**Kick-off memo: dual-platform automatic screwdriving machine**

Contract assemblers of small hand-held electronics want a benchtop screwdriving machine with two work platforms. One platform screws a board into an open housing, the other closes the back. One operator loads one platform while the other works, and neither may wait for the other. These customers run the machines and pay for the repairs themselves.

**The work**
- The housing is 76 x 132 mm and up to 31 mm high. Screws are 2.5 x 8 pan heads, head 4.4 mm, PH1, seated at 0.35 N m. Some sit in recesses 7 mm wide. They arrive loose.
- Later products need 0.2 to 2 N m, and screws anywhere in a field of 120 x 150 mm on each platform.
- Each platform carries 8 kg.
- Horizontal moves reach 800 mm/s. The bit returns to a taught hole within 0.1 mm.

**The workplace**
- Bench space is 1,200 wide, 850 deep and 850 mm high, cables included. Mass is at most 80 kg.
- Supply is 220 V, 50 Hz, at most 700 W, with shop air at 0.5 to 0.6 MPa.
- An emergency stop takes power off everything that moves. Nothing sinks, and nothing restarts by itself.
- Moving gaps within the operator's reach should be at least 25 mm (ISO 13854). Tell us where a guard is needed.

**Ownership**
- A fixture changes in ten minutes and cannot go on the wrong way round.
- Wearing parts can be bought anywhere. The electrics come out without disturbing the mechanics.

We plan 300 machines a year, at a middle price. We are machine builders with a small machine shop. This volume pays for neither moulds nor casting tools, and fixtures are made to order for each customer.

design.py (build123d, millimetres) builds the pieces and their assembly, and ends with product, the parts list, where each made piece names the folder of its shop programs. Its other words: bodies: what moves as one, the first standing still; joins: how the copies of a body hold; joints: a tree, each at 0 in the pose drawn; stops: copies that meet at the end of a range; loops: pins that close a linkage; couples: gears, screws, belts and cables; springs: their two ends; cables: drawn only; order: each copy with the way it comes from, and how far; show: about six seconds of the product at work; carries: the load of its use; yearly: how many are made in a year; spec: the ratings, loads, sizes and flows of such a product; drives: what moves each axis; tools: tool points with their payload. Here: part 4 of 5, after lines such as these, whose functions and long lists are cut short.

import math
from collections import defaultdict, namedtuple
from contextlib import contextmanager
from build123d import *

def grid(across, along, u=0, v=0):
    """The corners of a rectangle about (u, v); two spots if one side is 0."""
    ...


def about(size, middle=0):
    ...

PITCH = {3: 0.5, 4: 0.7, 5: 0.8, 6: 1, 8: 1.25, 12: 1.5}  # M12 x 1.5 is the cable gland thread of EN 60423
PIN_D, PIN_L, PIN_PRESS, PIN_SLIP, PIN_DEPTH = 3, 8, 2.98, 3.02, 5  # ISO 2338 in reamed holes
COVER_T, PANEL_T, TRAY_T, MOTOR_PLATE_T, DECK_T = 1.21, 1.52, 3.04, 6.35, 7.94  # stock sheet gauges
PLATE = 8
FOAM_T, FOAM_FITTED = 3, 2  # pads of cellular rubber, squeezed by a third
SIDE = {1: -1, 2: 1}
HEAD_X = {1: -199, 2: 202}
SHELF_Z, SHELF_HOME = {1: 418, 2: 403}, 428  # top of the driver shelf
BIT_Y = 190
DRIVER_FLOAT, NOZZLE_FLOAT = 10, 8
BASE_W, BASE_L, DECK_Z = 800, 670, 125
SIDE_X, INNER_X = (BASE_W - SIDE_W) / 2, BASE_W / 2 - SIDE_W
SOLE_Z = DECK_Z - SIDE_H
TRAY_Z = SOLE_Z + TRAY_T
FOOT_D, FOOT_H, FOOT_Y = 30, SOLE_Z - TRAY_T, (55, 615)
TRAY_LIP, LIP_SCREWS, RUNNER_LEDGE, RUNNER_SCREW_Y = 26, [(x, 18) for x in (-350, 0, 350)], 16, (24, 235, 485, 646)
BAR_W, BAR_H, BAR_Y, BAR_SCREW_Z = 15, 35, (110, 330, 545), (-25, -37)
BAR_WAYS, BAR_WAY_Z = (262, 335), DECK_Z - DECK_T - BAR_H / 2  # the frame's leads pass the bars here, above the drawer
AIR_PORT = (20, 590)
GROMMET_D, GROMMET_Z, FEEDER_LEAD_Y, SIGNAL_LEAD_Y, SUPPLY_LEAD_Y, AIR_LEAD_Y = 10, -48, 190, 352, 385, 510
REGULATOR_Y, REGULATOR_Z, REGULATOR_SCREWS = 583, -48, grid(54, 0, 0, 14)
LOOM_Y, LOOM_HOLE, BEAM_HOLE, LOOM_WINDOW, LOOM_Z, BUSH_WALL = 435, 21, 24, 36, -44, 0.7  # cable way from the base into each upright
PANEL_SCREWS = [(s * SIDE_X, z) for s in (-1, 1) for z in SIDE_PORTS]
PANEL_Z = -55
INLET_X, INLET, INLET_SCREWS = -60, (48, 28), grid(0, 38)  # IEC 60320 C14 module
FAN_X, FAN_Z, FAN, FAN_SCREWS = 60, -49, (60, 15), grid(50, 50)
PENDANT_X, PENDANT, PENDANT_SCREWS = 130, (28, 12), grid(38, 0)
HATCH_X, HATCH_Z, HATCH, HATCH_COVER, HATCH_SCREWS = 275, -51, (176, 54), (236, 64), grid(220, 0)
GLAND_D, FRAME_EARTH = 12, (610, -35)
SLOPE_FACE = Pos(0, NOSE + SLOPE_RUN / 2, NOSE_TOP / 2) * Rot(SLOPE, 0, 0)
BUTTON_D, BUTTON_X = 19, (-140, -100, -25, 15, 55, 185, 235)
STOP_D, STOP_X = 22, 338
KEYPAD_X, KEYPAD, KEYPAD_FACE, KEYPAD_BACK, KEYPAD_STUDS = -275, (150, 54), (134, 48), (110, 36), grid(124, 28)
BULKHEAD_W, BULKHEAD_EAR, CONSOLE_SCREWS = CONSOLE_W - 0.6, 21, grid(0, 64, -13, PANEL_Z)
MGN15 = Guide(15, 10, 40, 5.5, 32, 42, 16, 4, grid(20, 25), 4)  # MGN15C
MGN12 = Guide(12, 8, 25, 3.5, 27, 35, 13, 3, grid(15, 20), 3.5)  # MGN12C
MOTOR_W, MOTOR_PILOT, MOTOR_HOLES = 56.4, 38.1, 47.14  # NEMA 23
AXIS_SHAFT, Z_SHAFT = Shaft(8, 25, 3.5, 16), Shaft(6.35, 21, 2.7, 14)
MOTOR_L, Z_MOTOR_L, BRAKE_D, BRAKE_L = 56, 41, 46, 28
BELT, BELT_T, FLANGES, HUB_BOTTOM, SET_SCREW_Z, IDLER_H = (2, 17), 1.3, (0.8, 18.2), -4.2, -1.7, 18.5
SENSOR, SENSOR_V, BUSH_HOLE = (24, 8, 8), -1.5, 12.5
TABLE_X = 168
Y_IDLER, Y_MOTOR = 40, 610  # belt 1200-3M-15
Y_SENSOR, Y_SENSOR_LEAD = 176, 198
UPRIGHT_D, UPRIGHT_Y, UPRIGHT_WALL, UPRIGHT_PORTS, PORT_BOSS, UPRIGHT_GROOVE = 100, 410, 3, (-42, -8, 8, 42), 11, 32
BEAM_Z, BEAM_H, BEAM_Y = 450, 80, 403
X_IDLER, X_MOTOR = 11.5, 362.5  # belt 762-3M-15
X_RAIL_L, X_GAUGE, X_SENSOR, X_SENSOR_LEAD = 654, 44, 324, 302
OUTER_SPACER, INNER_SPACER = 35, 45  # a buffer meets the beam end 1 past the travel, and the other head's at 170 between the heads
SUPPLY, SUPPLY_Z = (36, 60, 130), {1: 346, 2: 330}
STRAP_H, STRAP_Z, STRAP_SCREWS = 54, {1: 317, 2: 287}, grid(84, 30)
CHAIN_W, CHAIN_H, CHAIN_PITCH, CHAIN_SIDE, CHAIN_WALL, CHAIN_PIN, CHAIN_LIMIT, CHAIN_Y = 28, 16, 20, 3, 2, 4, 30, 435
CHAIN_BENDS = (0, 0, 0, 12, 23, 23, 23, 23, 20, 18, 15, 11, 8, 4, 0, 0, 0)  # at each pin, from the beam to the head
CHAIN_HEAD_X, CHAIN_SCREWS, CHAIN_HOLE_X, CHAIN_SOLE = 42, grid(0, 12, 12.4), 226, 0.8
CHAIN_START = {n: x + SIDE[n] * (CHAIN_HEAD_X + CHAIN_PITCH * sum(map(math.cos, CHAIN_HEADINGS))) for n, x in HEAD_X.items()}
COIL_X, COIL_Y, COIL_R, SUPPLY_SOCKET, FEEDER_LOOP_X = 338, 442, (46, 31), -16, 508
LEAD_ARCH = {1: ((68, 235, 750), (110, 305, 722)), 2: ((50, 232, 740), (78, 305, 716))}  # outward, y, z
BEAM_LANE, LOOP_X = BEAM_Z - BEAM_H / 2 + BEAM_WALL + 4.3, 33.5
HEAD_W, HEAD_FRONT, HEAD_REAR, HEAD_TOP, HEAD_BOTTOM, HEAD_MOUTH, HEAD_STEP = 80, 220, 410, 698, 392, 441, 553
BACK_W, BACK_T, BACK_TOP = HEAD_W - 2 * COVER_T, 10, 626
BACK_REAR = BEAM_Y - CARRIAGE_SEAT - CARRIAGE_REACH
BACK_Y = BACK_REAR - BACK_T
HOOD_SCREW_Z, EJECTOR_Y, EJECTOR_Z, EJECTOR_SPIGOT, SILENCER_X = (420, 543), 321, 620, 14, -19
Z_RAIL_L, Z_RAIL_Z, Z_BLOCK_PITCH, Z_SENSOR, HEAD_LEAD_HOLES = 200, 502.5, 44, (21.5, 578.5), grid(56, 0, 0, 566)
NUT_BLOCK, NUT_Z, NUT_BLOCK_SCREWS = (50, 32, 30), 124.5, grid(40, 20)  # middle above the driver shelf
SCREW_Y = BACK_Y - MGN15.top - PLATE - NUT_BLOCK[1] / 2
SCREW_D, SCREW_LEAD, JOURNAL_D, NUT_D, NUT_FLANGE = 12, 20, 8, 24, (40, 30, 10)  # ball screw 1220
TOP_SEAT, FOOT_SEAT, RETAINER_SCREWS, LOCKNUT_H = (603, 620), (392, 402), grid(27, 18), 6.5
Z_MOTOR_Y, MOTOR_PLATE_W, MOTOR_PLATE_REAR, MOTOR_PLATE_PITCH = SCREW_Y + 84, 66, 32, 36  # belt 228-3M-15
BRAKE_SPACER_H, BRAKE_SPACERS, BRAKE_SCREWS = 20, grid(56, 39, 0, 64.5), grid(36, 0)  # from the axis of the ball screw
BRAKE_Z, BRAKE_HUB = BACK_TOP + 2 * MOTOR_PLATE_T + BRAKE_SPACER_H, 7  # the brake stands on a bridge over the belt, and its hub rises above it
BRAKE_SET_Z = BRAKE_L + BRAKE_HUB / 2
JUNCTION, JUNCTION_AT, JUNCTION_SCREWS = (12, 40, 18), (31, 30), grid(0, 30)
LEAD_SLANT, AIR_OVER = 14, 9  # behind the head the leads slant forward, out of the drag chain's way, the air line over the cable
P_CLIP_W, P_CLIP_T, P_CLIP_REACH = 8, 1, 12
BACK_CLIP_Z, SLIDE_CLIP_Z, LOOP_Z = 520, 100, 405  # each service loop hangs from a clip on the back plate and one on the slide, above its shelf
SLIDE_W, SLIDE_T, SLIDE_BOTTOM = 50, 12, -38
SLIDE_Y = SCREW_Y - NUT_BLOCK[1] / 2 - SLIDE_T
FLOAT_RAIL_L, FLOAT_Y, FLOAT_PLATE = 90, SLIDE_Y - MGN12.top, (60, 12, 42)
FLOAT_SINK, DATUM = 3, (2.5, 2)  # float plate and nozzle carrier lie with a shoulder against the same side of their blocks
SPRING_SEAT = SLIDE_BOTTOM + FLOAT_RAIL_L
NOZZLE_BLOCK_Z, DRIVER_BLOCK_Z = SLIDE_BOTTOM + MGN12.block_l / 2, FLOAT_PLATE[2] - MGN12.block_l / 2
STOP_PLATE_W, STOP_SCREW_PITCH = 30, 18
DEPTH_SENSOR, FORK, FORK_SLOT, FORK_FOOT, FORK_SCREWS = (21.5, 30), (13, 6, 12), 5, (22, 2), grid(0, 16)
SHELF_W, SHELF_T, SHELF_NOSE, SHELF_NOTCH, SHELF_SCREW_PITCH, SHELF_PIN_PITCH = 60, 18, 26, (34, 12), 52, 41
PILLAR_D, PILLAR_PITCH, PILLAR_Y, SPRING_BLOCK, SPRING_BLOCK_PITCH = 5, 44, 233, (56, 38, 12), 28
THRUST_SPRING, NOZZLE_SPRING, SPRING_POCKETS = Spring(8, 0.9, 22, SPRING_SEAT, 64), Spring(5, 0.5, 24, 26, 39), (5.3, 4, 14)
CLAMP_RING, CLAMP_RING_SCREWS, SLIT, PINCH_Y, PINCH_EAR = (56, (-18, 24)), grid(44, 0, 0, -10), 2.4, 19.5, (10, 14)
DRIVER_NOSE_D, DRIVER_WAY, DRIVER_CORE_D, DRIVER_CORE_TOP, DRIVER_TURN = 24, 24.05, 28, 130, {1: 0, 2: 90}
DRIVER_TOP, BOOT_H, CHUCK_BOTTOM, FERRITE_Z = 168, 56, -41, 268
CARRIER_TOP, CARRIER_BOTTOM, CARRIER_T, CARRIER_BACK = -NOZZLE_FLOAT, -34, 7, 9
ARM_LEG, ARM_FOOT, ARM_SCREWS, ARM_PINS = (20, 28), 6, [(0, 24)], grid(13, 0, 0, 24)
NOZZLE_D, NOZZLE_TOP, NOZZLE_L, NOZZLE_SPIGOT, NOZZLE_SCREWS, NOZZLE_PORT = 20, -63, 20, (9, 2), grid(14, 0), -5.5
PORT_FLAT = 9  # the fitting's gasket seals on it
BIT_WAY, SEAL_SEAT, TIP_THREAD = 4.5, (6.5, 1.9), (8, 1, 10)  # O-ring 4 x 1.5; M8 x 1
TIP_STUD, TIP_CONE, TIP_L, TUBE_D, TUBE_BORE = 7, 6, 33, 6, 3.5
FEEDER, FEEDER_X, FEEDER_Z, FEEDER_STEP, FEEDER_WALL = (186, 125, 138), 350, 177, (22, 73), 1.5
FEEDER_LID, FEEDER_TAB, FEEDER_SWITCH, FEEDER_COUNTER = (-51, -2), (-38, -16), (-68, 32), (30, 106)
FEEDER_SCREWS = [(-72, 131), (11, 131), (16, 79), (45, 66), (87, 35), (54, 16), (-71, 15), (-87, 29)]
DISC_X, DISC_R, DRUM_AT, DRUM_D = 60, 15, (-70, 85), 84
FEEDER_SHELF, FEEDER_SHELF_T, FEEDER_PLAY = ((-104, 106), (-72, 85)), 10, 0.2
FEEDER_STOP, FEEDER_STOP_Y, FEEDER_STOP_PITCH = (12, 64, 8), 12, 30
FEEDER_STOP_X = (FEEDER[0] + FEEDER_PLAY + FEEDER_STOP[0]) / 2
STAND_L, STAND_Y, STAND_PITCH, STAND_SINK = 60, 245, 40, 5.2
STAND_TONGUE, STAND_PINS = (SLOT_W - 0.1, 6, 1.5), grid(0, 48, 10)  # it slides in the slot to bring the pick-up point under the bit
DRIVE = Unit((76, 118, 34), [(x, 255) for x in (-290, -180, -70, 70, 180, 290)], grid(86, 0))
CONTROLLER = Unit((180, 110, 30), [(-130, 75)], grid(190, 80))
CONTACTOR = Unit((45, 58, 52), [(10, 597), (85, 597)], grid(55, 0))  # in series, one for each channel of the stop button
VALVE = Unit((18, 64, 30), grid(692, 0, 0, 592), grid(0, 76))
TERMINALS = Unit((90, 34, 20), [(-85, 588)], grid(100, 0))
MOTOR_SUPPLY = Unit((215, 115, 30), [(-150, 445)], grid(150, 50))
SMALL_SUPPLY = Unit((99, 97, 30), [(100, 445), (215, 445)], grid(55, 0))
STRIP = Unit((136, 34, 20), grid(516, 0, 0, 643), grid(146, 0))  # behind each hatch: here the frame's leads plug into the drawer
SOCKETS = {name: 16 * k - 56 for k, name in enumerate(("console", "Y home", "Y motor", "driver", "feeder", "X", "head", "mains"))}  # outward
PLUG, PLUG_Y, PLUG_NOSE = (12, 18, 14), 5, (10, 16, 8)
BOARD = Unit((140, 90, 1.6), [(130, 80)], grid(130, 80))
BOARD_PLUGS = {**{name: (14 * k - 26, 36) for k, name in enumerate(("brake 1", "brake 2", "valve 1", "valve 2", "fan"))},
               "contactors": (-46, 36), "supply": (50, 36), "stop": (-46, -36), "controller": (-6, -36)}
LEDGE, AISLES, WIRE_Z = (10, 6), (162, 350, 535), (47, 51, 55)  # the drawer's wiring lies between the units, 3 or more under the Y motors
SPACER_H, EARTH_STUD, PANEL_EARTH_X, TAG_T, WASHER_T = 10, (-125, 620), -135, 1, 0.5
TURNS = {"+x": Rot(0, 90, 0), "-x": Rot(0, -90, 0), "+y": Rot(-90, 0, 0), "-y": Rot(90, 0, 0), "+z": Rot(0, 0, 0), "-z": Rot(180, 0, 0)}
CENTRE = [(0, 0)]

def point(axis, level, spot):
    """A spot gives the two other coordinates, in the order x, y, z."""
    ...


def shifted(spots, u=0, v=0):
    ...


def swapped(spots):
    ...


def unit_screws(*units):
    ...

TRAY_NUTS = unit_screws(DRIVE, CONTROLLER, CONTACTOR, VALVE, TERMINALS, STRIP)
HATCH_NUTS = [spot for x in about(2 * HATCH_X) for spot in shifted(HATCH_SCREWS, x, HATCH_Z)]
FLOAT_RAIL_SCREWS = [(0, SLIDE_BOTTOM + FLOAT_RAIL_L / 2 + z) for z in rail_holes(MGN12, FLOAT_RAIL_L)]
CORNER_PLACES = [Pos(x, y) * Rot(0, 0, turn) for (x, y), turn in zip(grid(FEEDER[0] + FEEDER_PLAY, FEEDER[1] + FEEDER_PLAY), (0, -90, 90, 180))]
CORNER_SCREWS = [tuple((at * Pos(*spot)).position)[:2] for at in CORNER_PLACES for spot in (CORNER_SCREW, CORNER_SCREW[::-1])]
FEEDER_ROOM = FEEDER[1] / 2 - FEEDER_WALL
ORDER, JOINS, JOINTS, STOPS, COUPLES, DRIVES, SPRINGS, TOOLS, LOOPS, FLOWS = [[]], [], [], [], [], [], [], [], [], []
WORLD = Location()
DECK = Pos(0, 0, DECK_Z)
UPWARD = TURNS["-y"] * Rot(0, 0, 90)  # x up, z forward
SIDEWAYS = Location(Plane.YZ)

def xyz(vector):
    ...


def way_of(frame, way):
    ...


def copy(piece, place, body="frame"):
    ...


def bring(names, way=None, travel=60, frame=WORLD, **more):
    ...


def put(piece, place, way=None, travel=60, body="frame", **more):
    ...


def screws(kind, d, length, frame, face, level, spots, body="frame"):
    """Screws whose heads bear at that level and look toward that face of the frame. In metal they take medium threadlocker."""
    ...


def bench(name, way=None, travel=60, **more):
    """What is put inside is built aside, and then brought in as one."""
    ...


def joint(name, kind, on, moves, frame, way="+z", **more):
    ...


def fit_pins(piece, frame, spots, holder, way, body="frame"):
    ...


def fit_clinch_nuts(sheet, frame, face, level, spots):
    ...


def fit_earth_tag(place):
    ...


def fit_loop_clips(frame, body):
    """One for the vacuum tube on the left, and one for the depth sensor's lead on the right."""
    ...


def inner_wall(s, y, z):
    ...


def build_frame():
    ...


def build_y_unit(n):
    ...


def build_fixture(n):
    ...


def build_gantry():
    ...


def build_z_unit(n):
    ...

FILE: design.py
def build_float(n):
    slide, driver, nozzle, spindle = f"slide {n}", f"driver {n}", f"nozzle {n}", f"spindle {n}"
    level = Pos(HEAD_X[n], 0, SHELF_Z[n])
    face, blocks, bit = level * Pos(0, SLIDE_Y), level * Pos(0, FLOAT_Y), level * Pos(0, BIT_Y)
    with bench(f"float {n}", "-y", 120):
        put("Z slide", face * TURNS["-y"], body=slide)
        put("Float rail", face * Pos(0, 0, SLIDE_BOTTOM + FLOAT_RAIL_L / 2) * UPWARD, "-y", body=slide)
        screws("Cap", 3, 10, face, "-y", -MGN12.seat, FLOAT_RAIL_SCREWS, slide)
        put("Guide block 12", face * Pos(0, 0, DRIVER_BLOCK_Z) * UPWARD, "-z", 100, driver)
        lower = put("Guide block 12", face * Pos(0, 0, NOZZLE_BLOCK_Z) * UPWARD, "-z", 60, nozzle)
        under = face * Pos(0, SLIDE_T / 2, SLIDE_BOTTOM - PANEL_T)
        stop = put("Float stop", under, "-z", body=slide)
        screws("Button", 3, 8, under, "-z", 0, grid(STOP_SCREW_PITCH, 0), slide)
        put("Depth sensor", face * TURNS["-y"] * Pos(*DEPTH_SENSOR), "-y", body=slide)
        screws("Button", 3, 8, face, "-y", -FORK_FOOT[1], shifted(FORK_SCREWS, *DEPTH_SENSOR), slide)
        bridge = put("Spring block", face * Pos(0, 0, SPRING_SEAT), "-y", body=slide)
        screws("Sunk", 4, 20, face, "+y", SLIDE_T, grid(SPRING_BLOCK_PITCH, 0, 0, SPRING_SEAT + SPRING_BLOCK[2] / 2), slide)
        fit_loop_clips(face * Pos(0, SLIDE_T, SLIDE_CLIP_Z) * TURNS["+y"], slide)
        plate = put("Float plate", blocks, "-y", body=driver)
        screws("Cap", 3, 12, blocks, "-y", FLOAT_SINK - FLOAT_PLATE[1], shifted(swapped(MGN12.holes), 0, DRIVER_BLOCK_Z), driver)
        fit_pins("Locating pin", blocks * Pos(0, -FLOAT_PLATE[1] / 2, -PIN_L / 2), grid(SHELF_PIN_PITCH, 0), plate, "-z", driver)
        fit_spring("Nozzle spring", NOZZLE_SPRING, blocks * Pos(0, -PLATE / 2, CARRIER_TOP - SPRING_POCKETS[1]), nozzle, driver)
        mouth = bit * Pos(0, 0, NOZZLE_TOP)
        with bench(f"nozzle {n}", "-z", 60):
            put("Nozzle body", mouth, body=nozzle)
            tip = put("Nozzle tip", mouth * Pos(0, 0, -NOZZLE_L), "-z", body=nozzle)  # by its knurl, with thread sealant
            put("Nozzle fitting", mouth * Pos(0, PORT_FLAT, NOZZLE_PORT) * TURNS["+y"], "+y", body=nozzle)
            put("Nozzle seal", mouth * Pos(0, 0, NOZZLE_SPIGOT[1] - SEAL_SEAT[1] / 2), "+z", body=nozzle)
            arm = put("Nozzle arm", mouth, "+z", body=nozzle)
            screws("Button", 3, 10, mouth, "+z", ARM_FOOT, NOZZLE_SCREWS, nozzle)
            fit_pins("Locating pin", bit * Pos(0, 0, CARRIER_BOTTOM - PIN_L / 2), ARM_PINS, arm, "+z", nozzle)
            carrier = put("Nozzle carrier", blocks * Pos(0, 0, CARRIER_BOTTOM), "+z", body=nozzle)
            screws("Sunk", 4, 16, bit, "+z", CARRIER_BOTTOM + CARRIER_T, ARM_SCREWS, nozzle)
        screws("Button", 3, 12, blocks, "-y", -CARRIER_BACK, shifted(swapped(MGN12.holes), 0, NOZZLE_BLOCK_Z)[2:], nozzle)
        pillars = [level * Pos(x, PILLAR_Y) for x in about(PILLAR_PITCH)]
        for at in pillars:
            fit_spring("Thrust spring", THRUST_SPRING, at, driver, slide)
        shelf = put("Driver shelf", bit, body=driver, path=[[0, 0, -PIN_DEPTH], [0, -120, 0]])
        screws("Cap", 4, 25, blocks, "-z", -SHELF_T, grid(SHELF_SCREW_PITCH, 0, 0, -FLOAT_PLATE[1] / 2), driver)
        pillar, _ = bring([copy("Spring pillar", at * Pos(0, 0, -SHELF_T) * TURNS["-z"], slide) for at in pillars], "-z", 120)
    screws("Cap", 4, 50, face, "-y", 0, shifted(NUT_BLOCK_SCREWS, 0, NUT_Z), slide)
    build_hood(n)
    tool = bit * Rot(0, 0, DRIVER_TURN[n])
    with bench(f"screwdriver {n}", "+z", 160):
        parts = [copy(piece, tool, driver) for piece in ("Driver nose", "Driver motor", "Driver shell", "Driver lever")]
        parts += [copy(piece, tool * Pos(0, 0, DRIVER_TOP), driver) for piece in ("Driver plug", "Driver boot")]
        chuck = bring(parts + [copy("Driver spindle", tool, spindle)])[-1]
        JOINS.append([put("Bit", tool, "-z", body=spindle), chuck, "snap"])  # ball chuck
        collar = put("Driver clamp", bit, "-z", 140, driver)
        screws("Cap", 3, 20, bit, "+x", PINCH_EAR[0], [(PINCH_Y, PLATE / 2)], driver)
    screws("Cap", 4, 16, bit, "+z", PLATE, CLAMP_RING_SCREWS, driver)  # the shelf's bore has centred the driver
    put("Ferrite", bit * Pos(0, 0, FERRITE_Z), "+z", body=driver)
    JOINS.append([parts[0], collar, "clamp"])
    joint(f"driver float {n}", "slide", slide, driver, blocks * Pos(0, 0, DRIVER_BLOCK_Z), range=[0, DRIVER_FLOAT])
    joint(f"nozzle float {n}", "slide", slide, nozzle, blocks * Pos(0, 0, NOZZLE_BLOCK_Z), range=[0, NOZZLE_FLOAT])  # its upper stop rises with the driver
    joint(spindle, "hinge", driver, spindle, bit, "-z")
    STOPS.extend([{"joint": f"driver float {n}", "at": 0, "between": [shelf, pillar]}, {"joint": f"driver float {n}", "at": DRIVER_FLOAT, "between": [plate, bridge]},
                  {"joint": f"nozzle float {n}", "at": 0, "between": [lower, stop]}, {"joint": f"nozzle float {n}", "at": NOZZLE_FLOAT, "between": [carrier, plate]}])
    DRIVES.append({"joint": spindle, "by": [parts[1], chuck], "rated": 0.35, "peak": 2, "speed": 6000})  # 55 W runs the screw down; the clutch seats it at 0.2 to 2 N m
    TOOLS.append({"on": tip, "at": xyz((mouth * Pos(0, 0, -NOZZLE_L - TIP_L)).position), "payload_kg": 0.01})
    ends = [xyz((mouth * Pos(at)).position) for at in ((TUBE_BORE / 2 - 0.2, 0, 1 - NOZZLE_L - TIP_L), (0, PORT_FLAT, NOZZLE_PORT))]
    FLOWS.append({"of": "air", "bar": 0.8, "in": ends[0], "out": ends[1]})  # suction past the bit holds the screw


def fit_spring(piece, spring, at, lower, upper):
    name = put(piece, at, "-z", 80, lower)
    SPRINGS.append({"copy": name, "from": [lower, xyz(at.position)], "to": [upper, xyz((at * Pos(0, 0, spring.fitted)).position)]})


def build_hood(n):
    head = f"head {n}"
    mid, corner = Pos(HEAD_X[n], 0), Pos(HEAD_X[n], HEAD_FRONT, HEAD_TOP)
    with bench(f"hood {n}", "+z", 280):  # TIG welded and dressed
        front = put("Hood front", corner * Pos(0, 0, -COVER_T) * TURNS["+y"] * Rot(0, 0, 90), body=head)
        left = put("Hood port side", corner * Pos(-HEAD_W / 2, 0) * SIDEWAYS, "-x", body=head)
        right = put("Hood side", corner * Pos(BACK_W / 2, 0) * SIDEWAYS, "+x", body=head)
        cap = put("Hood cap", corner, "+z", body=head)
        JOINS.extend([a, b, "weld"] for a, b in ((left, front), (right, front), (cap, left), (cap, right), (cap, front)))
    for face, x in zip(("-x", "+x"), about(HEAD_W)):
        screws("Button", 3, 8, mid, face, x, [(BACK_Y + BACK_T / 2, z) for z in HOOD_SCREW_Z], head)
    port = mid * Pos(-HEAD_W / 2, EJECTOR_Y, EJECTOR_Z)
    bring([copy("Vacuum ejector", port, head), copy("Ejector silencer", port * Pos(SILENCER_X, -10) * TURNS["-y"], head)], "-x")
    screws("Cap", 3, 20, mid, "-x", -HEAD_W / 2 - 12, [(BACK_Y + BACK_T / 2, EJECTOR_Z)], head)


def chain_pins(n):
    """A frame at each pin, from the beam to the head, with x along the link that follows."""
    pins = [Pos(CHAIN_START[n], CHAIN_Y, BEAM_Z + (BEAM_H + CHAIN_H) / 2 + CHAIN_SOLE) * Rot(0, 0, 90 + 90 * SIDE[n])]
    for bend in CHAIN_BENDS[1:] + (0,):
        pins.append(pins[-1] * Pos(CHAIN_PITCH, 0) * Rot(0, -bend, 0))
    return pins


def build_chain(n):
    pins, before, head = chain_pins(n), "frame", f"head {n}"
    put("Chain fixed end", pins[0], "+z")
    screws("Button", 3, 6, pins[0] * Rot(0, 0, 180), "+z", CHAIN_WALL - CHAIN_H / 2, CHAIN_SCREWS)
    last = pins[-1] * Rot(180, 0, 0)
    put("Chain moving end", last, "+z", body=head)
    screws("Button", 3, 10, last, "+z", CHAIN_WALL - CHAIN_H / 2, CHAIN_SCREWS, head)
    bring([copy("Lock nut M3", last * Pos(*at, -CHAIN_H / 2 - CHAIN_SOLE - PANEL_T) * TURNS["-z"], head) for at in CHAIN_SCREWS], "-z", 20)
    for k, (pin, bend) in enumerate(zip(pins, CHAIN_BENDS), 1):
        link = f"chain {n} link {k}"
        put("Chain link", pin, body=link, in_place="opened")  # the cheeks spring over the pins; the stops inside the links are left out
        joint(link, "hinge", before, link, pin, "-y", range=[-bend, CHAIN_LIMIT - bend], limp=True)
        before = link
    LOOPS.append({"between": [before, head], "at": xyz(last.position), "axis": [0, 1, 0]})


def build_supply(n):
    s, out = SIDE[n], "-x" if n == 1 else "+x"
    supply = put("Driver supply", Pos(s * (BASE_W + SUPPLY[0]) / 2, UPRIGHT_Y, SUPPLY_Z[n]), out)
    wall = Pos(s * BASE_W / 2, UPRIGHT_Y, STRAP_Z[n]) * TURNS[out]
    with bench(f"strap {n}", out):
        strap = put("Supply strap", wall)
        cushion = bring([copy("Strap pad", wall * Pos(0, 0, SUPPLY[0] + FOAM_FITTED))], "-z", 60, wall)[0]
    JOINS.extend([[cushion, strap, "glue"], [supply, cushion, "glue"]])  # the strap presses the pad, and the supply against the upright
    screws("Button", 3, 6, wall, "+z", PANEL_T, swapped(STRAP_SCREWS))


def build_feeder(n):
    s = SIDE[n]
    shelf = Pos(s * FEEDER_X, BIT_Y, FEEDER_Z)
    floor = shelf * Rot(0, 0, 90 + 90 * s)
    step, roof = floor * Pos(0, 0, FEEDER_STEP[1]), floor * Pos(0, 0, FEEDER[2])
    post = floor * Pos(FEEDER_X - SIDE_X, -s * (STAND_Y - BIT_Y))
    stand = put("Feeder stand", post * Pos(0, 0, DECK_Z - FEEDER_Z), "+z")
    fit_pins("Locating pin", post * Pos(0, 0, -FEEDER_SHELF_T - PIN_L / 2), STAND_PINS, stand, "+z")
    with bench(f"feeder shelf {n}", "+z"):
        plate = put("Left feeder shelf" if n == 1 else "Right feeder shelf", shelf)
        bring([copy("Feeder corner", shelf * at) for at in CORNER_PLACES], "+z")
        screws("Button", 3, 16, shelf, "-z", -FEEDER_SHELF_T, CORNER_SCREWS)
        stop = shelf * Pos(-s * FEEDER_STOP_X, FEEDER_STOP_Y)
        put("Feeder stop", stop, "+z")
        screws("Cap", 3, 12, stop, "+z", FEEDER_STOP[2] - 4, grid(0, FEEDER_STOP_PITCH))
    screws("Cap", 5, 55, WORLD, "+z", FEEDER_Z - STAND_SINK, grid(0, STAND_PITCH, s * SIDE_X, STAND_Y))
    with bench(f"feeder {n}", "+z", 30):
        case, *_ = bring([copy("Feeder case", floor), copy("Feeder lid", roof), copy("Feeder rail", step), copy("Feeder disc", step * Pos(DISC_X, 0)),
                          copy("Feeder drum", floor * Pos(DRUM_AT[0], 0, DRUM_AT[1])), copy("Feeder switch", roof * Pos(*FEEDER_SWITCH)),
                          copy("Feeder counter", floor * Pos(FEEDER_STEP[0], *FEEDER_COUNTER)), copy("Feeder sensor", step * Pos(84, s * 36)),
                          *[copy("Feeder side", floor * Pos(0, y)) for y in about(FEEDER[1] - FEEDER_WALL)]])
        for face, y in zip(("-y", "+y"), about(FEEDER[1])):
            screws("Button", 3, 6, floor, face, y, FEEDER_SCREWS)  # the feeder is sold with these in place
    JOINS.append([case, plate, "rests"])  # it lifts out of its corners to be emptied


def socket(n, name):
    x, y = STRIP.at[n - 1]
    return Vector(x + SIDE[n] * SOCKETS[name], y + PLUG_Y, TRAY_Z + STRIP.size[2])


def build_electrics():
    rear = DECK * Pos(0, BASE_L + PANEL_T) * TURNS["-y"]
    bring([copy("Tray runner", Pos(s * SIDE_X, 0, SOLE_Z - TRAY_T / 2) * Rot(0, 90 - 90 * s, 0)) for s in (-1, 1)], "-z")
    screws("Button", 4, 10, WORLD, "-z", FOOT_H, [(x, y) for x in about(2 * SIDE_X) for y in RUNNER_SCREW_Y])
    bring([copy("Foot", Pos(x, y, FOOT_H) * TURNS["-z"]) for x in about(2 * SIDE_X) for y in FOOT_Y], "-z")
    slope = DECK * SLOPE_FACE
    behind = slope * Pos(0, 0, -PANEL_T) * TURNS["-z"]
    with bench("console", "-y", 100):  # TIG welded and dressed
        shell = put("Console", DECK)
        plinth = put("Plinth", DECK, "-z")
        JOINS.append([plinth, shell, "weld"])
        for s, out in ((-1, "-x"), (1, "+x")):
            cheek = put("Console cheek", DECK * Pos(s * (BASE_W - PANEL_T) / 2 - PANEL_T / 2, 0) * SIDEWAYS, out)
            JOINS.extend([[cheek, shell, "weld"], [cheek, plinth, "weld"]])
        bring([copy("Push button", slope * Pos(x, 0)) for x in BUTTON_X] + [copy("Stop button", slope * Pos(STOP_X, 0))], "+z", 60, slope)
        inward = [[34 * c for c in way_of(behind, "+z")], [0, 80, 0]]
        bring([copy("Button nut", behind * Pos(x, 0)) for x in BUTTON_X], path=inward)
        put("Stop nut", behind * Pos(STOP_X, 0), path=[inward[0], [-30, 0, 0], inward[1]])
        bring([copy(f"Keypad {piece}", slope * Pos(KEYPAD_X, 0)) for piece in ("case", "keys", "face", "display")], "+z", 40, slope)
        bring([copy("Nut M3", behind * Pos(KEYPAD_X + x, y)) for x, y in KEYPAD_STUDS], path=[[20 * c for c in way_of(behind, "+z")], inward[1]])
    for face, x in zip(("-x", "+x"), about(BASE_W)):
        screws("Button", 4, 6, DECK, face, x, CONSOLE_SCREWS)
    tray = Pos(0, 0, TRAY_Z)
    with bench("drawer", "+y", BASE_L + 10):
        sole = Pos(0, 0, SOLE_Z)
        sheet = put("Tray", sole)
        fit_clinch_nuts(sheet, sole, "-z", 0, TRAY_NUTS + [EARTH_STUD])
        fit_clinch_nuts(sheet, sole, "-y", BASE_L - TRAY_T, LIP_SCREWS)
        for piece, unit in (("Stepper drive", DRIVE), ("Motion controller", CONTROLLER), ("Stop contactor", CONTACTOR), ("Solenoid valve", VALVE),
                            ("Mains terminals", TERMINALS), ("Socket strip", STRIP), ("Motor supply", MOTOR_SUPPLY)):
            bring([copy(piece, tray * Pos(*at)) for at in unit.at], "+z")
        bring([copy(piece, tray * Pos(*at)) for piece, at in zip(("Feeder supply", "Logic supply"), SMALL_SUPPLY.at)], "+z")
        screws("Button", 4, 8, tray, "+z", 3, TRAY_NUTS)
        screws("Button", 4, 8, tray, "-z", -TRAY_T, unit_screws(MOTOR_SUPPLY, SMALL_SUPPLY))
        fit_earth_tag(tray * Pos(*EARTH_STUD))
        screws("Button", 4, 8, tray, "+z", WASHER_T + TAG_T, [EARTH_STUD])
        bring([copy("Board spacer", tray * Pos(*at)) for at in unit_screws(BOARD)], "+z")
        put("Interface board", tray * Pos(*BOARD.at[0], SPACER_H), "+z")
        screws("Button", 3, 6, tray, "+z", SPACER_H + BOARD.size[2], unit_screws(BOARD))
        with bench("rear panel", "+y", 60):
            fit_clinch_nuts(put("Rear panel", rear), rear, "+z", PANEL_T, HATCH_NUTS)
            earth = rear * Pos(PANEL_EARTH_X, PANEL_Z, PANEL_T)
            screws("Button", 4, 8, earth, "-z", -PANEL_T, CENTRE)
            fit_earth_tag(earth)
            put("Nut M4", earth * Pos(0, 0, WASHER_T + TAG_T), "-y")
            put("Fan", rear * Pos(FAN_X, FAN_Z, PANEL_T), "-y")
            screws("Button", 4, 10, rear, "-z", 0, shifted(FAN_SCREWS, FAN_X, FAN_Z))
            for piece, x, spots in (("Mains inlet", INLET_X, INLET_SCREWS), ("Pendant socket", PENDANT_X, PENDANT_SCREWS)):
                put(piece, rear * Pos(x, PANEL_Z) * Rot(0, 180, 0), "+y")
                screws("Button", 3, 8, rear, "-z", -3, shifted(spots, x, PANEL_Z))
                bring([copy("Nut M3", rear * Pos(*at, PANEL_T)) for at in shifted(spots, x, PANEL_Z)], "-y")
        screws("Button", 4, 8, sole, "+y", BASE_L + PANEL_T, LIP_SCREWS)
    screws("Button", 4, 10, rear, "-z", 0, PANEL_SCREWS)
    for n, s in SIDE.items():  # plugs and air tubes go in through the hatches, and are drawn there before the drawer is
        for name in SOCKETS:
            JOINS.append([put("Loom plug", Pos(socket(n, name)), path=[[0, 0, 2 * PLUG_NOSE[2]], [0, 60, 0]]), f"Socket strip-{n}", "snap"])
        put("Hatch cover", rear * Pos(s * HATCH_X, HATCH_Z, -PANEL_T), "+y")
    screws("Button", 4, 6, rear, "-z", -PANEL_T, HATCH_NUTS)


build_frame()
for station in SIDE:
    build_y_unit(station)
    build_fixture(station)
build_gantry()
for station in SIDE:
    build_z_unit(station)
    build_float(station)
    build_chain(station)
    build_supply(station)
build_electrics()
put("Filter regulator", DECK * Pos(-BASE_W / 2, REGULATOR_Y, REGULATOR_Z), "-x")
screws("Button", 4, 8, DECK, "-x", -BASE_W / 2 - 2, shifted(REGULATOR_SCREWS, REGULATOR_Y, REGULATOR_Z))
for station in SIDE:
    build_feeder(station)


# ================================================================ cables and air lines
# The drawer is wired on the bench, up to its two socket strips; the leads of the frame end in plugs.
CABLES = []
POWER, SIGNAL, EARTH, AIR = "black rubber", "grey plastic", "#7fb030 plastic", "#3f8fd0 plastic"
CORES = ((-1, "red plastic"), (1, "black plastic"))


def run(body, d, *corners):
    """Straight runs from corner to corner, joined by bends of a little over three diameters."""
    corners = [Vector(c) for c in corners]
    ways = [(b - a).normalized() for a, b in zip(corners, corners[1:])]
    points = [(corners[0], ways[0])]
    for corner, before, after in zip(corners[1:], ways, ways[1:]):
        lead = 3.2 * d * math.tan(math.radians(before.get_angle(after)) / 2)
        points += [(corner - before * lead, before), (corner + after * lead, after)]
    points.append((corners[-1], ways[-1]))
    kept = [a for a, b in zip(points, points[1:]) if (b[0] - a[0]).length > 1] + points[-1:]
    return [[body, xyz(at), xyz(way)] for at, way in kept]


def cable(d, finish, *stretches):
    CABLES.append({"d": d, "finish": finish, "through": sum(stretches, [])})


def terminal(unit, k, x, edge):
    return (unit.at[k][0] + x, unit.at[k][1] + edge * (unit.size[1] - LEDGE[0]) / 2, TRAY_Z + LEDGE[1])


def strip_terminal(n, name, x=0):
    return terminal(STRIP, n - 1, SIDE[n] * SOCKETS[name] + x, -1)


def plug(name):
    return (*shifted([BOARD_PLUGS[name]], *BOARD.at[0])[0], TRAY_Z + SPACER_H + BOARD.size[2])


def lane(start, z, *spots):
    """Up from a terminal, then level."""
    return [start, *[(x, y, z) for x, y in (start[:2], *spots)]]

def jumper(d, finish, start, end, z, *spots):
    cable(d, finish, run("frame", d, *lane(start, z, *spots, end[:2]), end))


def harness(d, finish, start, end, gap=None):
    """From terminal to terminal along the nearest aisle; to another aisle through the gap at that x."""
    track, layer = divmod(len(CABLES) % 9, 3)
    first, last = (min(AISLES, key=lambda y: abs(y - at[1])) + 4 * (track - 1) for at in (start, end))
    legs = [(start[0], end[0], first)] if gap is None else [(start[0], gap, first), (gap, end[0], last)]
    spots = [spot for a, b, y in legs for spot in ([(a, y), (b, y)] if abs(a - b) > 6.5 * d else [((a + b) / 2, y)])]
    jumper(d, finish, start, end, WIRE_Z[layer], *spots)


def from_plug(n, name, way, spot, y, z=None):
    """Up from a plug, and forward through one of the ways in the cross bars to that y."""
    top = socket(n, name) + (0.6 * SIDE[n] * spot[0], spot[1], PLUG[2])
    x, level = SIDE[n] * (BAR_WAYS[way] + spot[0]), BAR_WAY_Z + spot[1]
    last_bar = min(bar for bar in BAR_Y if bar > y)
    return lane(tuple(top), level, (x, BAR_Y[-1] + BAR_W), (x, last_bar - BAR_W)) + [(x, y, z or level)]


def up_the_gantry(s, y, z):
    return [(s * SIDE_X, y, z), (s * SIDE_X, y, BEAM_LANE)]


def chain_bend(n, y):
    pins = chain_pins(n)
    frames = [pins[0] * Pos(-CHAIN_PITCH / 2, 0)] + [pin * Pos(CHAIN_PITCH / 2, 0) for pin in pins]
    bodies = ["frame", *[f"chain {n} link {k}" for k in range(1, len(pins))], f"head {n}"]
    return [[body, xyz((at.position.X, y, at.position.Z)), way_of(at, "+x")] for body, at in zip(bodies, frames)]


def to_the_head(n, d, finish, start, y, *inside, over=0):
    """From the tray up the upright, along the beam, through the drag chain and into the motor bay."""
    s, x, z = SIDE[n], HEAD_X[n], HEAD_LEAD_HOLES[0][1]
    low, *bend, high = chain_bend(n, y)
    rise, fall = s * (CHAIN_HOLE_X + 3), x + s * (CHAIN_HEAD_X + 30)
    turn_in = y - abs(inside[0][0] - fall) * math.tan(math.radians(LEAD_SLANT))
    cable(d, finish, run("frame", d, *start, *up_the_gantry(s, y, start[-1][2]), (rise, y, BEAM_LANE), (rise, y, low[1][2]), low[1]), bend,
          run(f"head {n}", d, high[1], (fall, y, high[1][2]), (fall, y, z + over), (inside[0][0], turn_in, z), *inside))


def service_loop(n, d, x, start, end):
    """Up the slide and over into its clip, down in a loop beside the ball screw, and up through the clip on the back plate."""
    eye, clip = P_CLIP_T + d / 2, SHELF_Z[n] + SLIDE_CLIP_Z
    front, rear, crest = SLIDE_Y + SLIDE_T + eye, BACK_Y - eye, clip + 20
    return run(f"slide {n}", d, *start, (x, start[-1][1], crest), (x, front, crest), (x, front, clip - P_CLIP_W / 2)) + run(
        f"head {n}", d, (x, front, LOOP_Z + 15), (x, front, LOOP_Z), (x, rear, LOOP_Z), (x, rear, BACK_CLIP_Z + P_CLIP_W), *end)


def wire_station(n):
    s, x, level, head = SIDE[n], HEAD_X[n], SHELF_Z[n], f"head {n}"
    air_y, head_y, motor_y, home_y = (LOOM_Y + offset for offset in (-7.3, -2, 3.8, 8.1))
    (left, hole_z), (right, _) = shifted(HEAD_LEAD_HOLES, x)
    loom = [(6 * math.cos(k * math.pi / 3), 6 * math.sin(k * math.pi / 3)) for k in range(6)]  # round the head cable
    feed, vacuum, fixture = ((VALVE.at[n - 1][0], VALVE.at[n - 1][1] + y, TRAY_Z + VALVE.size[2]) for y in (2, 14, 26))
    # Y motor and home sensor
    top = socket(n, "Y motor") + (0, 0, PLUG[2])
    cable(5, POWER, run("frame", 5, *lane(tuple(top), 80, (top.X, Y_MOTOR), (s * (TABLE_X + MOTOR_W / 2), Y_MOTOR))))
    sensor, start = DECK_Z + SENSOR[2] / 2, from_plug(n, "Y home", 0, (0, -6), Y_SENSOR_LEAD + 1)
    cable(3, SIGNAL, run("frame", 3, *start, (s * TABLE_X, *start[-1][1:]), (s * TABLE_X, Y_SENSOR_LEAD + 1, sensor), (s * TABLE_X, Y_SENSOR + SENSOR[0] / 2, sensor)))
    # X motor and home sensor
    cable(5, POWER, run("frame", 5, *from_plug(n, "X", 1, loom[0], motor_y, 76), *up_the_gantry(s, motor_y, 76),
                        (s * 290, motor_y, BEAM_LANE), (s * 290, motor_y, BEAM_Z + 14), (s * (X_MOTOR - MOTOR_W / 2), motor_y, BEAM_Z + 14)))
    sensor = (BEAM_Y - SENSOR[2] / 2, BEAM_Z + SENSOR_V)
    cable(3, SIGNAL, run("frame", 3, *from_plug(n, "X", 1, loom[5], home_y, 72), *up_the_gantry(s, home_y, 72),
                         (s * (X_SENSOR_LEAD - 1), home_y, BEAM_LANE), (s * (X_SENSOR_LEAD - 1), home_y, sensor[1]), (s * (X_SENSOR_LEAD - 1), *sensor), (s * (X_SENSOR - SENSOR[0] / 2), *sensor)))
    # head cable to the junction box, and from there to motor, brake and sensors
    box_x, (box_front, box_rear), box_top = x + JUNCTION_AT[0], about(JUNCTION[1], BACK_REAR + JUNCTION_AT[1]), HEAD_STEP + PANEL_T + JUNCTION[2]
    box_side = box_x - JUNCTION[0] / 2
    to_the_head(n, 6, POWER, from_plug(n, "head", 1, (0, 0), head_y, 76), head_y, (box_side + 3.5, box_rear, hole_z))
    for k, core in CORES:
        for y in about(12, Z_MOTOR_Y + 2 * k):
            cable(1.8, core, run(head, 1.8, (box_side + 1.5, y, box_top), (box_side + 1.5, y, BACK_TOP - Z_MOTOR_L)))
        start, rise = (box_x + 5, Z_MOTOR_Y + 2 * k), BRAKE_Z + 10 + 1.5 * k  # up beside the motor plate, and forward to the brake
        cable(1.8, core, run(head, 1.8, (*start, box_top), (*start, rise), (box_x + 5, SCREW_Y, rise), (x + BRAKE_D / 2, SCREW_Y, rise)))
    face = BACK_Y - SENSOR[2] / 2
    cable(2, SIGNAL, run(head, 2, (x + Z_SENSOR[0], face, Z_SENSOR[1] - SENSOR[0] / 2), (right, face, hole_z - 3), (right - 1, box_front, hole_z)))
    fork, face, top = x + DEPTH_SENSOR[0] + FORK[0] / 2 - 2, SLIDE_Y - FORK[2] / 2, level + DEPTH_SENSOR[1] + FORK[1] / 2
    cable(2, SIGNAL, service_loop(n, 2, x + LOOP_X, [(fork, face, top), (fork, face, top + 5), (x + LOOP_X, face, top + 15)], [(right + 3, 318, hole_z), (right + 2, box_front, hole_z)]))
    # air to the ejector, the lead of its vacuum switch, vacuum to the nozzle
    port, under = x - HEAD_W / 2 + 3, hole_z - 3.4
    to_the_head(n, 4, AIR, lane(vacuum, BAR_WAY_Z + loom[1][1]) + from_plug(n, "head", 1, loom[1], air_y, 72)[2:], air_y,
                (left, EJECTOR_Y + 3, hole_z), (port + 14.5, EJECTOR_Y + 3, EJECTOR_Z), (port, EJECTOR_Y + 3, EJECTOR_Z), over=AIR_OVER)
    cable(2, SIGNAL, run(head, 2, (port, EJECTOR_Y, EJECTOR_Z - 5), (port + 8, EJECTOR_Y, EJECTOR_Z - 5), (left, EJECTOR_Y, under), (left, BACK_REAR + 7, under),
                         (box_side - 10, BACK_REAR + 7, under), (box_side, box_front + 2, under)))
    cable(4, "clear", [[f"nozzle {n}", [x, BIT_Y + PORT_FLAT + 14, level + NOZZLE_TOP + NOZZLE_PORT], [0, 1, 0]]],
          service_loop(n, 4, x - LOOP_X, [(x - LOOP_X, FLOAT_Y, level - 22)], [(x - LOOP_X, EJECTOR_Y - 4, 578), (port + 15.5, EJECTOR_Y - 4, 600), (port + 15.5, EJECTOR_Y - 4, EJECTOR_Z), (port, EJECTOR_Y - 4, EJECTOR_Z)]))
    # driver lead: over the head, through the chain, round its spare coil and down to its supply
    y = CHAIN_Y + 5
    low, *bend, high = chain_bend(n, y)
    arch = [[f"driver {n}", [x, BIT_Y, level + z], [0, 0, 1]] for z in (DRIVER_TOP + BOOT_H, FERRITE_Z + 14)]
    arch += [[head, [x + s * out, depth, z], way] for (out, depth, z), way in zip(LEAD_ARCH[n], ([s * 0.7, 0.7, 0], [0, 0.6, -0.8]))]
    arch += [[head, [x + s * (CHAIN_HEAD_X + 20), y, high[1][2]], [-s, 0, 0]]]
    back = [[body, at, [-c for c in way]] for body, at, way in (high, *bend[::-1], low)] + [["frame", [s * (CHAIN_HOLE_X + 20), y, low[1][2]], [s, 0, 0]]]
    turns = [(math.radians(90 - 60 * k), *(r + 3 * math.sin(k) for r in COIL_R), low[1][2] - 4 + 1.15 * k) for k in range(20)]
    coil = [["frame", [s * (COIL_X + a * math.cos(turn)), COIL_Y + b * math.sin(turn), z], xyz(Vector(s * a * math.sin(turn), -b * math.cos(turn)).normalized())] for turn, a, b, z in turns]
    supply = s * (BASE_W + SUPPLY[0]) / 2
    drop = [["frame", [supply, UPRIGHT_Y + SUPPLY_SOCKET, z], [0, 0, -1]] for z in (BEAM_Z + 32, SUPPLY_Z[n] + SUPPLY[2] / 2 + 14)]
    cable(6, POWER, arch, back, coil, drop)
    # the driver supply's mains and earth, held by a gland; its start and torque signals; the earth of the frame
    wall, floor, outside = DECK_Z + GROMMET_Z, SUPPLY_Z[n] - SUPPLY[2] / 2, s * (BASE_W / 2 + 40)
    cable(5, POWER, run("frame", 5, *from_plug(n, "mains", 1, loom[4], SUPPLY_LEAD_Y, wall),
                        *[(at, SUPPLY_LEAD_Y, z) for at, z in ((outside, wall), (outside, DECK_Z), (supply, floor - 60), (supply, floor))]))
    cable(5, POWER, run("frame", 5, *from_plug(n, "driver", 1, loom[3], SIGNAL_LEAD_Y, wall),
                        (supply, SIGNAL_LEAD_Y, wall), (supply, SIGNAL_LEAD_Y, wall + 30), (supply, UPRIGHT_Y, wall + 70), (supply, UPRIGHT_Y, floor)))
    tag = (inner_wall(s, *FRAME_EARTH) * Pos(12, 0, WASHER_T + 5)).position
    cable(3, EARTH, run("frame", 3, *lane(tuple(socket(n, "mains") + (0, 4, PLUG[2])), tag.Z, (tag.X - s * 12, tag.Y), (tag.X, tag.Y))))
    # the feeder's supply and ready signal
    cable(5, POWER, run("frame", 5, *from_plug(n, "feeder", 1, loom[2], FEEDER_LEAD_Y, wall), (outside, FEEDER_LEAD_Y, wall)),
          [["frame", [s * FEEDER_LOOP_X, FEEDER_LEAD_Y, 125], [0, 0, 1]], ["frame", [s * (FEEDER_X + FEEDER[0] / 2), FEEDER_LEAD_Y, FEEDER_Z + 24], [-s, 0, 0]]])
    # air from the regulator, and air for a fixture at the coupler on the deck
    if n == 1:
        port = (-BASE_W / 2 - 22, REGULATOR_Y - 30, DECK_Z + REGULATOR_Z)
        cable(6, AIR, run("frame", 6, *lane(feed, wall, (feed[0], AIR_LEAD_Y), (port[0], AIR_LEAD_Y)), port))
    coupler = (s * AIR_PORT[0], AIR_PORT[1])
    cable(4, AIR, run("frame", 4, *lane(fixture, 86, (feed[0] + s * 8, AIR_PORT[1] - 28), (coupler[0], AIR_PORT[1] - 28), coupler), (*coupler, DECK_Z - 10)))
    # the half of the console on this side
    panel = [(1.8, core, button + 4 * k, 28) for button in BUTTON_X if s * button > 0 for k, core in CORES]
    panel += [(3, SIGNAL, KEYPAD_X, 14)] if n == 1 else [(1.8, core, contact + 1.5 * k, 32) for contact in about(6, STOP_X) for k, core in CORES]
    for k, (d, finish, at, depth) in enumerate(panel):
        back, knee = (tuple((DECK * SLOPE_FACE * Pos(at, 0, -below)).position) for below in (depth, 50))
        cable(d, finish, run("frame", d, *from_plug(n, "console", 0, (3 * (k % 4) - 4.5, 2.4 * (k // 4)), BAR_Y[0] - 40), (at, 14, knee[2]), knee, back))


def wire_tray():
    # mains and earth
    inlet = (INLET_X, BASE_L + PANEL_T - 28, DECK_Z + PANEL_Z)
    for x, finish in ((-8, "brown plastic"), (8, "blue plastic"), (0, EARTH)):
        cable(3, finish, run("frame", 3, *lane(terminal(TERMINALS, 0, INLET_X + x - TERMINALS.at[0][0], 1), inlet[2], (INLET_X + x, inlet[1]))))
    earth, crimp = [(INLET_X - 18, y) for y in (EARTH_STUD[1], inlet[1])], WASHER_T + 5
    cable(3, EARTH, run("frame", 3, *lane((EARTH_STUD[0] + 12, EARTH_STUD[1], TRAY_Z + crimp), inlet[2] - 8, *earth)))
    cable(3, EARTH, run("frame", 3, *[(x, y, inlet[2]) for x, y in ((PANEL_EARTH_X + 12, BASE_L - crimp), (PANEL_EARTH_X + 12, EARTH_STUD[1]), *earth)]))
    harness(5, POWER, terminal(TERMINALS, 0, 32, -1), terminal(CONTACTOR, 0, -8, -1))
    jumper(5, POWER, terminal(CONTACTOR, 0, -8, 1), terminal(CONTACTOR, 1, -8, 1), WIRE_Z[0])
    harness(5, POWER, terminal(CONTACTOR, 1, -8, -1), terminal(TERMINALS, 0, 40, -1))
    loads = [strip_terminal(1, "mains", -3), terminal(MOTOR_SUPPLY, 0, 0, 1), terminal(SMALL_SUPPLY, 0, -32, 1), terminal(SMALL_SUPPLY, 1, -32, 1), strip_terminal(2, "mains", -3)]
    for k, (x, *at) in enumerate(loads):
        for d, finish, aside in ((5, POWER, 0), (3, EARTH, 6)):
            harness(d, finish, terminal(TERMINALS, 0, 14 * k - 40 + aside, -1), (x + aside, *at))
    # drives
    for k, (n, name) in enumerate(((1, "X"), (1, "head"), (1, "Y motor"), (2, "Y motor"), (2, "head"), (2, "X"))):
        for side, core in CORES:
            harness(4, core, terminal(MOTOR_SUPPLY, 0, 16 * k - 36 + 4 * side, -1), terminal(DRIVE, k, 4 * side - 20 * SIDE[n], 1))
        harness(3, SIGNAL, terminal(CONTROLLER, 0, 8 * k - 20, 1), terminal(DRIVE, k, 0, -1))
        end = strip_terminal(n, name)
        harness(5, POWER, terminal(DRIVE, k, 0, 1), end, SIDE[n] * max(274, abs(end[0])))
    # interface board
    harness(4, POWER, terminal(SMALL_SUPPLY, 1, 20, -1), plug("supply"), 235)
    jumper(5, SIGNAL, plug("controller"), terminal(CONTROLLER, 0, 80, -1), WIRE_Z[1])
    for k, gap in enumerate((8, 14)):
        harness(4, SIGNAL, plug("contactors"), terminal(CONTACTOR, k, 8, -1), gap)
    stop, end = plug("stop"), strip_terminal(2, "console", 5)
    jumper(4, SIGNAL, stop, end, WIRE_Z[0], (INNER_X - 6, stop[1]), (INNER_X - 6, AISLES[2]), (end[0], AISLES[2]))
    for d, finish, start, gap, end in ((3, POWER, plug("fan"), 0, (FAN_X - 20, BASE_L - FAN[1], WIRE_Z[2])),
                                       (5, SIGNAL, terminal(CONTROLLER, 0, 84, 1), -8, (PENDANT_X, BASE_L + PANEL_T - 12, inlet[2]))):
        spots = [(start[0], AISLES[0]), (gap, AISLES[0]), (gap, AISLES[2]), (end[0], AISLES[2]), (end[0], end[1] - 60)]
        cable(d, finish, run("frame", d, *lane(start, WIRE_Z[1], *spots), (end[0], end[1] - 15, end[2]), end))
    # each station's signals, brake, feeder and valve
    for n, s in SIDE.items():
        for k, name in enumerate(("console", "Y home", "driver", "feeder", "X", "head")):
            harness(3, SIGNAL, terminal(CONTROLLER, 0, s * (32 + 8 * k), 1), strip_terminal(n, name, -5), s * (334 + 3 * k))
        harness(3, POWER, plug(f"brake {n}"), strip_terminal(n, "head", 5), s * 358)
        harness(3, POWER, plug(f"valve {n}"), terminal(VALVE, n - 1, s * 5, -1), s * 353)
        for side, core in CORES:
            harness(1.8, core, terminal(SMALL_SUPPLY, 0, 20 + 8 * s + 4 * side, 1), strip_terminal(n, "feeder", 2 + 2 * side))
    ports = [terminal(VALVE, n - 1, -3 * s, -1) for n, s in SIDE.items()]
    jumper(6, AIR, *ports, WIRE_Z[0], *[(x, AISLES[2] - 12) for x, *_ in ports])


wire_tray()
for station in SIDE:
    wire_station(station)


# ================================================================ parts list
def made(material, finish, *names):
    return {name: {"folder": name.lower().replace(" ", "_"), "material": material, "finish": finish} for name in names}


def bought(what, finish, grams, *threads, **more):
    return {"bought": what, "finish": finish, "grams": grams, **({"threads": sum(threads, [])} if threads else {}), **more}


def tapped(d, axis, span, spots=CENTRE, pitch=None, male=False):
    return [{"male": male, "d": d, "pitch": pitch or PITCH[d], "from": point(axis, span[0], spot), "to": point(axis, span[1], spot)} for spot in spots]


def stud(d, span, spots=CENTRE, pitch=None):
    return tapped(d, "z", span, spots, pitch, male=True)


WHITE, GREY, SILVER, BLACK, CREAM = "#dcdcd8 paint", "#b4b5b3 paint", "#cfd0cc anodised", "#15171b plastic", "#e9e2b4 plastic"
GUIDE_15, GUIDE_12 = "MGN15C linear guide", "MGN12C linear guide"
AXIS_MOTOR = "stepper motor NEMA 23, 1.2 N m, 2.8 A, 8 mm shaft for 130 N radial, flange tapped M4"
LIFT_MOTOR = "stepper motor NEMA 23, 0.6 N m, 2 A, flange tapped M4"
SCREW_BRAKE = "power-off brake 24 V 5 W, 0.5 N m, 46 x 28, with hub for 6.35 mm shaft"
EJECTOR = "vacuum ejector with silencer and vacuum switch"
IDLER, BALL_SCREW, PAIRED_BEARING = "idler pulley 20-3M-15 on two sealed ball bearings", "ball screw 1220 with flange nut, ends machined", "angular contact ball bearing 708"
SCREWDRIVER, SCREW_FEEDER = "electric screwdriver: brushless gear motor 32 V 55 W with clutch, 0.2 to 2 N m, 1000 rpm", "rotary disc screw feeder for 2.5 mm screws, 15 V 18 W"
KEYPAD_UNIT, TOGGLE, CHAIN = "operator keypad with display, 24 V 2 W", "toggle clamp 300 N, locks past centre", "drag chain 12 x 22, R38"
MOTOR_THREADS = tapped(4, "z", (0, -8), grid(MOTOR_HOLES, MOTOR_HOLES))

PIECES = {
    **made("aluminium 6063-T6", SILVER, "Left side profile", "Right side profile", "Upright", "Beam", "Beam fascia"),
    **made("aluminium 6063-T6", WHITE, "Y cover"),
    **made("aluminium 6061-T6", WHITE, "Left deck plate", "Right deck plate"),
    **made("aluminium 6061-T6", "aluminium", "Cross bar", "Belt tensioner", "X belt grip", "Y belt grip", "Y belt anchor", "X belt anchor", "Saddle", "Table riser", "Table", "Press bar",
           "Beam end", "X carriage", "Z back plate", "Top bearing seat", "Foot bearing seat", "Z motor plate", "Brake bridge", "Z carriage", "Nut block", "Z slide", "Spring block",
           "Float plate", "Driver shelf", "Nozzle carrier", "Nozzle arm", "Left feeder shelf", "Right feeder shelf", "Feeder stand", "Feeder corner",
           "Feeder stop", "Stop block", "Stop dog", "Centre stop"),
    **made("aluminium 6061-T6", "black anodised", "Driver clamp", "Long nest leg", "Short nest leg"),
    **made("aluminium 5052-H32", "aluminium", "Tray", "Tray runner"),
    **made("steel DC01", WHITE, "Console", "Plinth", "Console cheek", "Bulkhead", "Rear panel", "Hatch cover"),
    **made("steel DC01", GREY, "Hood front", "Hood side", "Hood port side", "Hood cap", "Left chain bracket", "Right chain bracket"),
    **made("stainless steel 304", "stainless steel", "Y cover end", "Supply strap", "Bearing retainer", "Float stop"),
    **made("stainless steel 303", "stainless steel", "Nozzle body"),
    **made("stainless steel 420", "stainless steel", "Nozzle tip"),
    **made("spring steel", "steel", "Thrust spring", "Nozzle spring"),
    **made("acetal (POM)", BLACK, "Fixture plate", "Nest plate"),
    **made("acetal (POM)", CREAM, "Locator", "Clamp post"),
    **made("FR4", "green plastic", "Interface board"),
    "X rail": bought(GUIDE_15, "steel", 680),
    "Z rail": bought(GUIDE_15, "steel", 200),
    "Guide block 15": bought(GUIDE_15, "steel", 59, tapped(3, "z", (MGN15.top, MGN15.top - MGN15.thread), MGN15.holes)),
    "Y rail": bought(GUIDE_12, "steel", 340),
    "Float rail": bought(GUIDE_12, "steel", 58),
    "Guide block 12": bought(GUIDE_12, "steel", 34, tapped(3, "z", (MGN12.top, MGN12.top - MGN12.thread), MGN12.holes)),
    "Axis motor": bought(AXIS_MOTOR, "black paint", 520, MOTOR_THREADS),
    "Axis rotor": bought(AXIS_MOTOR, "steel", 200),
    "Z motor": bought(LIFT_MOTOR, "black paint", 380, MOTOR_THREADS),
    "Z rotor": bought(LIFT_MOTOR, "steel", 130),
    "Brake": bought(SCREW_BRAKE, "black paint", 170, tapped(3, "z", (0, 8), BRAKE_SCREWS)),
    "Brake hub": bought(SCREW_BRAKE, "steel", 50, *[tapped(3, axis, (Z_SHAFT.hub / 2, Z_SHAFT.d / 2), [(0, BRAKE_SET_Z)]) for axis in "xy"]),
    **{f"{kind} pulley": bought(f"timing pulley 20-3M-15, bore {shaft.d}", "aluminium", 12, *[tapped(3, axis, (shaft.hub / 2, shaft.d / 2), [(0, SET_SCREW_Z)]) for axis in "xy"])
       for kind, shaft in (("Axis", AXIS_SHAFT), ("Z", Z_SHAFT))},
    "Idler": bought(IDLER, "aluminium", 12),
    "Idler bearings": bought(IDLER, "steel", 4),
    "X belt": bought("timing belt 762-3M-15", "black rubber", 28, material="rubber"),
    "Y belt": bought("timing belt 1200-3M-15", "black rubber", 45, material="rubber"),
    "Z belt": bought("timing belt 228-3M-15", "black rubber", 9, material="rubber"),
    "Ball screw": bought(BALL_SCREW, "steel", 200, stud(JOURNAL_D, (0, LOCKNUT_H + 0.5), pitch=1)),
    "Ball nut": bought(BALL_SCREW, "steel", 130),
    "Top bearing inner": bought(PAIRED_BEARING, "steel", 5),
    "Top bearing outer": bought(PAIRED_BEARING, "steel", 7),
    "Foot bearing inner": {"bought": "BEARING 688"},
    "Foot bearing outer": {"bought": "BEARING 688"},
    "Bearing locknut": bought("bearing locknut M8 x 1", "blackened steel", 4, tapped(JOURNAL_D, "z", (0, LOCKNUT_H), pitch=1)),
    "Proximity sensor": bought("inductive proximity sensor 24 V 0.3 W, side face, 4 mm on all metals", "black plastic", 6),
    "Depth sensor": bought("slotted photo sensor 24 V 0.4 W, 5 mm slot", "black plastic", 3),
    "Buffer": bought("polyurethane buffer 10 x 13, 90 Shore A, with M4 stud", "black rubber", 3, stud(4, (0, -6))),
    **{f"{side} spacer": bought(f"hexagon spacer M4 x {length}", "zinc steel", 0.3 * length, stud(4, (0, -6)), tapped(4, "z", (length, length - 8)))
       for side, length in (("Outer", OUTER_SPACER), ("Inner", INNER_SPACER), ("Brake", BRAKE_SPACER_H))},
    "Foot": bought("rubber machine foot 30 x 15 with M8 stud", "black rubber", 28, stud(8, (0, -14))),
    "Spring pillar": bought("shoulder screw 5 x 70, M4", "steel", 13, stud(4, (-SHELF_T - SPRING_SEAT, -SHELF_T - SPRING_SEAT - 8))),
    "Chain link": bought(CHAIN, "black plastic", 4),
    "Chain fixed end": bought(CHAIN, "black plastic", 3),
    "Chain moving end": bought(CHAIN, "black plastic", 3),
    "Driver shell": bought(SCREWDRIVER, "#5f93d2 plastic", 90),
    "Driver nose": bought(SCREWDRIVER, "black plastic", 90),
    "Driver motor": bought(SCREWDRIVER, "steel", 260),
    "Driver spindle": bought(SCREWDRIVER, "blackened steel", 65),
    "Driver lever": bought(SCREWDRIVER, "black plastic", 4),
    "Driver plug": bought(SCREWDRIVER, "chrome", 10),
    "Driver boot": bought(SCREWDRIVER, "black plastic", 5),
    "Ferrite": bought("ferrite sleeve for 6 mm cable", "black plastic", 18),
    "Bit": bought("cross bit PH1, 4 mm shank, 100 long", "steel", 6),
    "Nozzle seal": {"bought": "ORING 4x1.5"},
    "Driver supply": bought("screwdriver power supply 220 V to 32 V, 70 W, earthed", "black plastic", 380),
    "Nozzle fitting": bought("push-in fitting M5, 4 mm tube", "chrome", 4, stud(5, (0, -3.5))),
    "Deck coupler": bought("self-sealing air coupler M8", "steel", 22, stud(8, (0, -10))),
    "Vacuum ejector": bought(EJECTOR, "dark grey plastic", 30),
    "Ejector silencer": bought(EJECTOR, "chrome", 5),
    "Filter regulator": bought("air filter regulator with gauge, 0.05 to 0.85 MPa", "dark grey paint", 220),
    "Grommet": bought("sleeve grommet 10 x 30 for 5 mm cable", "black rubber", 2, material="rubber"),
    "Hose grommet": bought("sleeve grommet 10 x 30 for 6 mm tube", "black rubber", 2, material="rubber"),
    "Loom bush": bought("cable bush 21 x 17", "black rubber", 1, material="rubber"),
    "Bar bush": bought("cable bush 21 x 15", "black rubber", 1, material="rubber"),
    "Wall bush": bought("cable bush 12.5 x 4", "black rubber", 0.3, material="rubber"),
    "Cable gland": {"bought": "GLAND M12"},
    "Beam bush": bought("cable bush 24 x 3", "black rubber", 0.4, material="rubber"),
    "X sensor bush": bought("cable bush 12.5 x 6", "black rubber", 0.3, material="rubber"),
    "Y sensor bush": bought("cable bush 12.5 x 8", "black rubber", 0.3, material="rubber"),
    "Tube clip": bought("nylon P-clip for 4 mm tube", "black plastic", 0.4),
    "Lead clip": bought("nylon P-clip for 2 mm cable", "black plastic", 0.3),
    "Push button": bought("metal push button 19 mm, 24 V", "stainless steel", 20, stud(BUTTON_D, (0, -14), pitch=1)),
    "Button nut": bought("panel nut M19 x 1", "chrome", 3, tapped(BUTTON_D, "z", (0, 3), pitch=1)),
    "Stop button": bought("emergency stop button 22 mm, two normally closed contacts, 24 V 3 A", "#c8202c plastic", 45, stud(STOP_D, (0, -14), pitch=1)),
    "Stop nut": bought("panel nut M22 x 1", "black plastic", 2, tapped(STOP_D, "z", (0, 5), pitch=1)),
    "Keypad case": bought(KEYPAD_UNIT, "#a08660 plastic", 90, stud(3, (0, -7), KEYPAD_STUDS)),
    "Keypad keys": bought(KEYPAD_UNIT, "#4f95d8 plastic", 10),
    "Keypad face": bought(KEYPAD_UNIT, "black plastic", 5),
    "Keypad display": bought(KEYPAD_UNIT, "#65736f plastic", 5),
    "Stepper drive": bought("microstepping drive 20 to 50 V, 4.2 A", "black paint", 280),
    "Motion controller": bought("six-axis motion controller 24 V 8 W", "dark grey paint", 520),
    "Stop contactor": bought("contactor 250 V 9 A, four poles and a mirror contact, coil 24 V 2 W", "black plastic", 220),
    "Solenoid valve": bought("solenoid valve 3/2, 24 V 2.5 W", "aluminium", 85),
    "Mains terminals": bought("covered terminal block 250 V 15 A with earth bar", "grey plastic", 70),
    "Socket strip": bought("covered terminal strip 250 V 10 A with eight coded sockets", "grey plastic", 80),
    "Loom plug": bought("coded latching plug 250 V 5 A, up to 12 poles", "black plastic", 4),
    "Junction box": bought("junction box with 12 terminals, 60 V 4 A", "grey plastic", 10, tapped(3, "z", (0, 6), JUNCTION_SCREWS)),
    "Motor supply": bought("power supply 220 V to 36 V, 350 W", "aluminium", 760, tapped(4, "z", (0, 6), MOTOR_SUPPLY.screws)),
    "Logic supply": bought("power supply 220 V to 24 V, 75 W", "aluminium", 250, tapped(4, "z", (0, 6), SMALL_SUPPLY.screws)),
    "Feeder supply": bought("power supply 220 V to 15 V, 50 W", "aluminium", 230, tapped(4, "z", (0, 6), SMALL_SUPPLY.screws)),
    "Board spacer": bought("hexagon spacer M3 x 10", "brass", 2, stud(3, (0, -5)), tapped(3, "z", (SPACER_H, SPACER_H - 6))),
    "Earth tag": bought("earth ring terminal M4", "brass", 1),
    "Toothed washer": bought("toothed lock washer M4, DIN 6798", "zinc steel", 0.2),
    "Mains inlet": bought("IEC C14 mains inlet with switch, 5 A fuse and filter, 250 V", "black plastic", 60),
    "Pendant socket": bought("teach pendant socket, 15 poles", "steel", 12),
    "Fan": bought("fan 60 mm, 24 V 2 W", "black plastic", 35, tapped(4, "z", (0, FAN[1]), FAN_SCREWS)),
    "Slot nut": bought("T-slot nut M5", "zinc steel", 7, tapped(5, "z", (0.5, -4.5))),
    "Feeder case": bought(SCREW_FEEDER, "#c4c4c0 paint", 1250, *[tapped(3, "y", (s * FEEDER_ROOM, s * (FEEDER_ROOM - 4)), FEEDER_SCREWS) for s in (-1, 1)]),
    "Feeder side": bought(SCREW_FEEDER, "#101319 paint", 245),
    "Feeder lid": bought(SCREW_FEEDER, "#75686a plastic", 15),
    "Feeder rail": bought(SCREW_FEEDER, "stainless steel", 150),
    "Feeder disc": bought(SCREW_FEEDER, "steel", 220),
    "Feeder drum": bought(SCREW_FEEDER, "steel", 280),
    "Feeder switch": bought(SCREW_FEEDER, "black plastic", 3),
    "Feeder counter": bought(SCREW_FEEDER, "#5572a8 plastic", 6),
    "Feeder sensor": bought(SCREW_FEEDER, "#27508f plastic", 2),
    "Toggle base": bought(TOGGLE, "zinc steel", 28),
    "Toggle lever": bought(TOGGLE, "zinc steel", 13),
    "Toggle handle": bought(TOGGLE, "zinc steel", 6),
    "Toggle link": bought(TOGGLE, "zinc steel", 3),
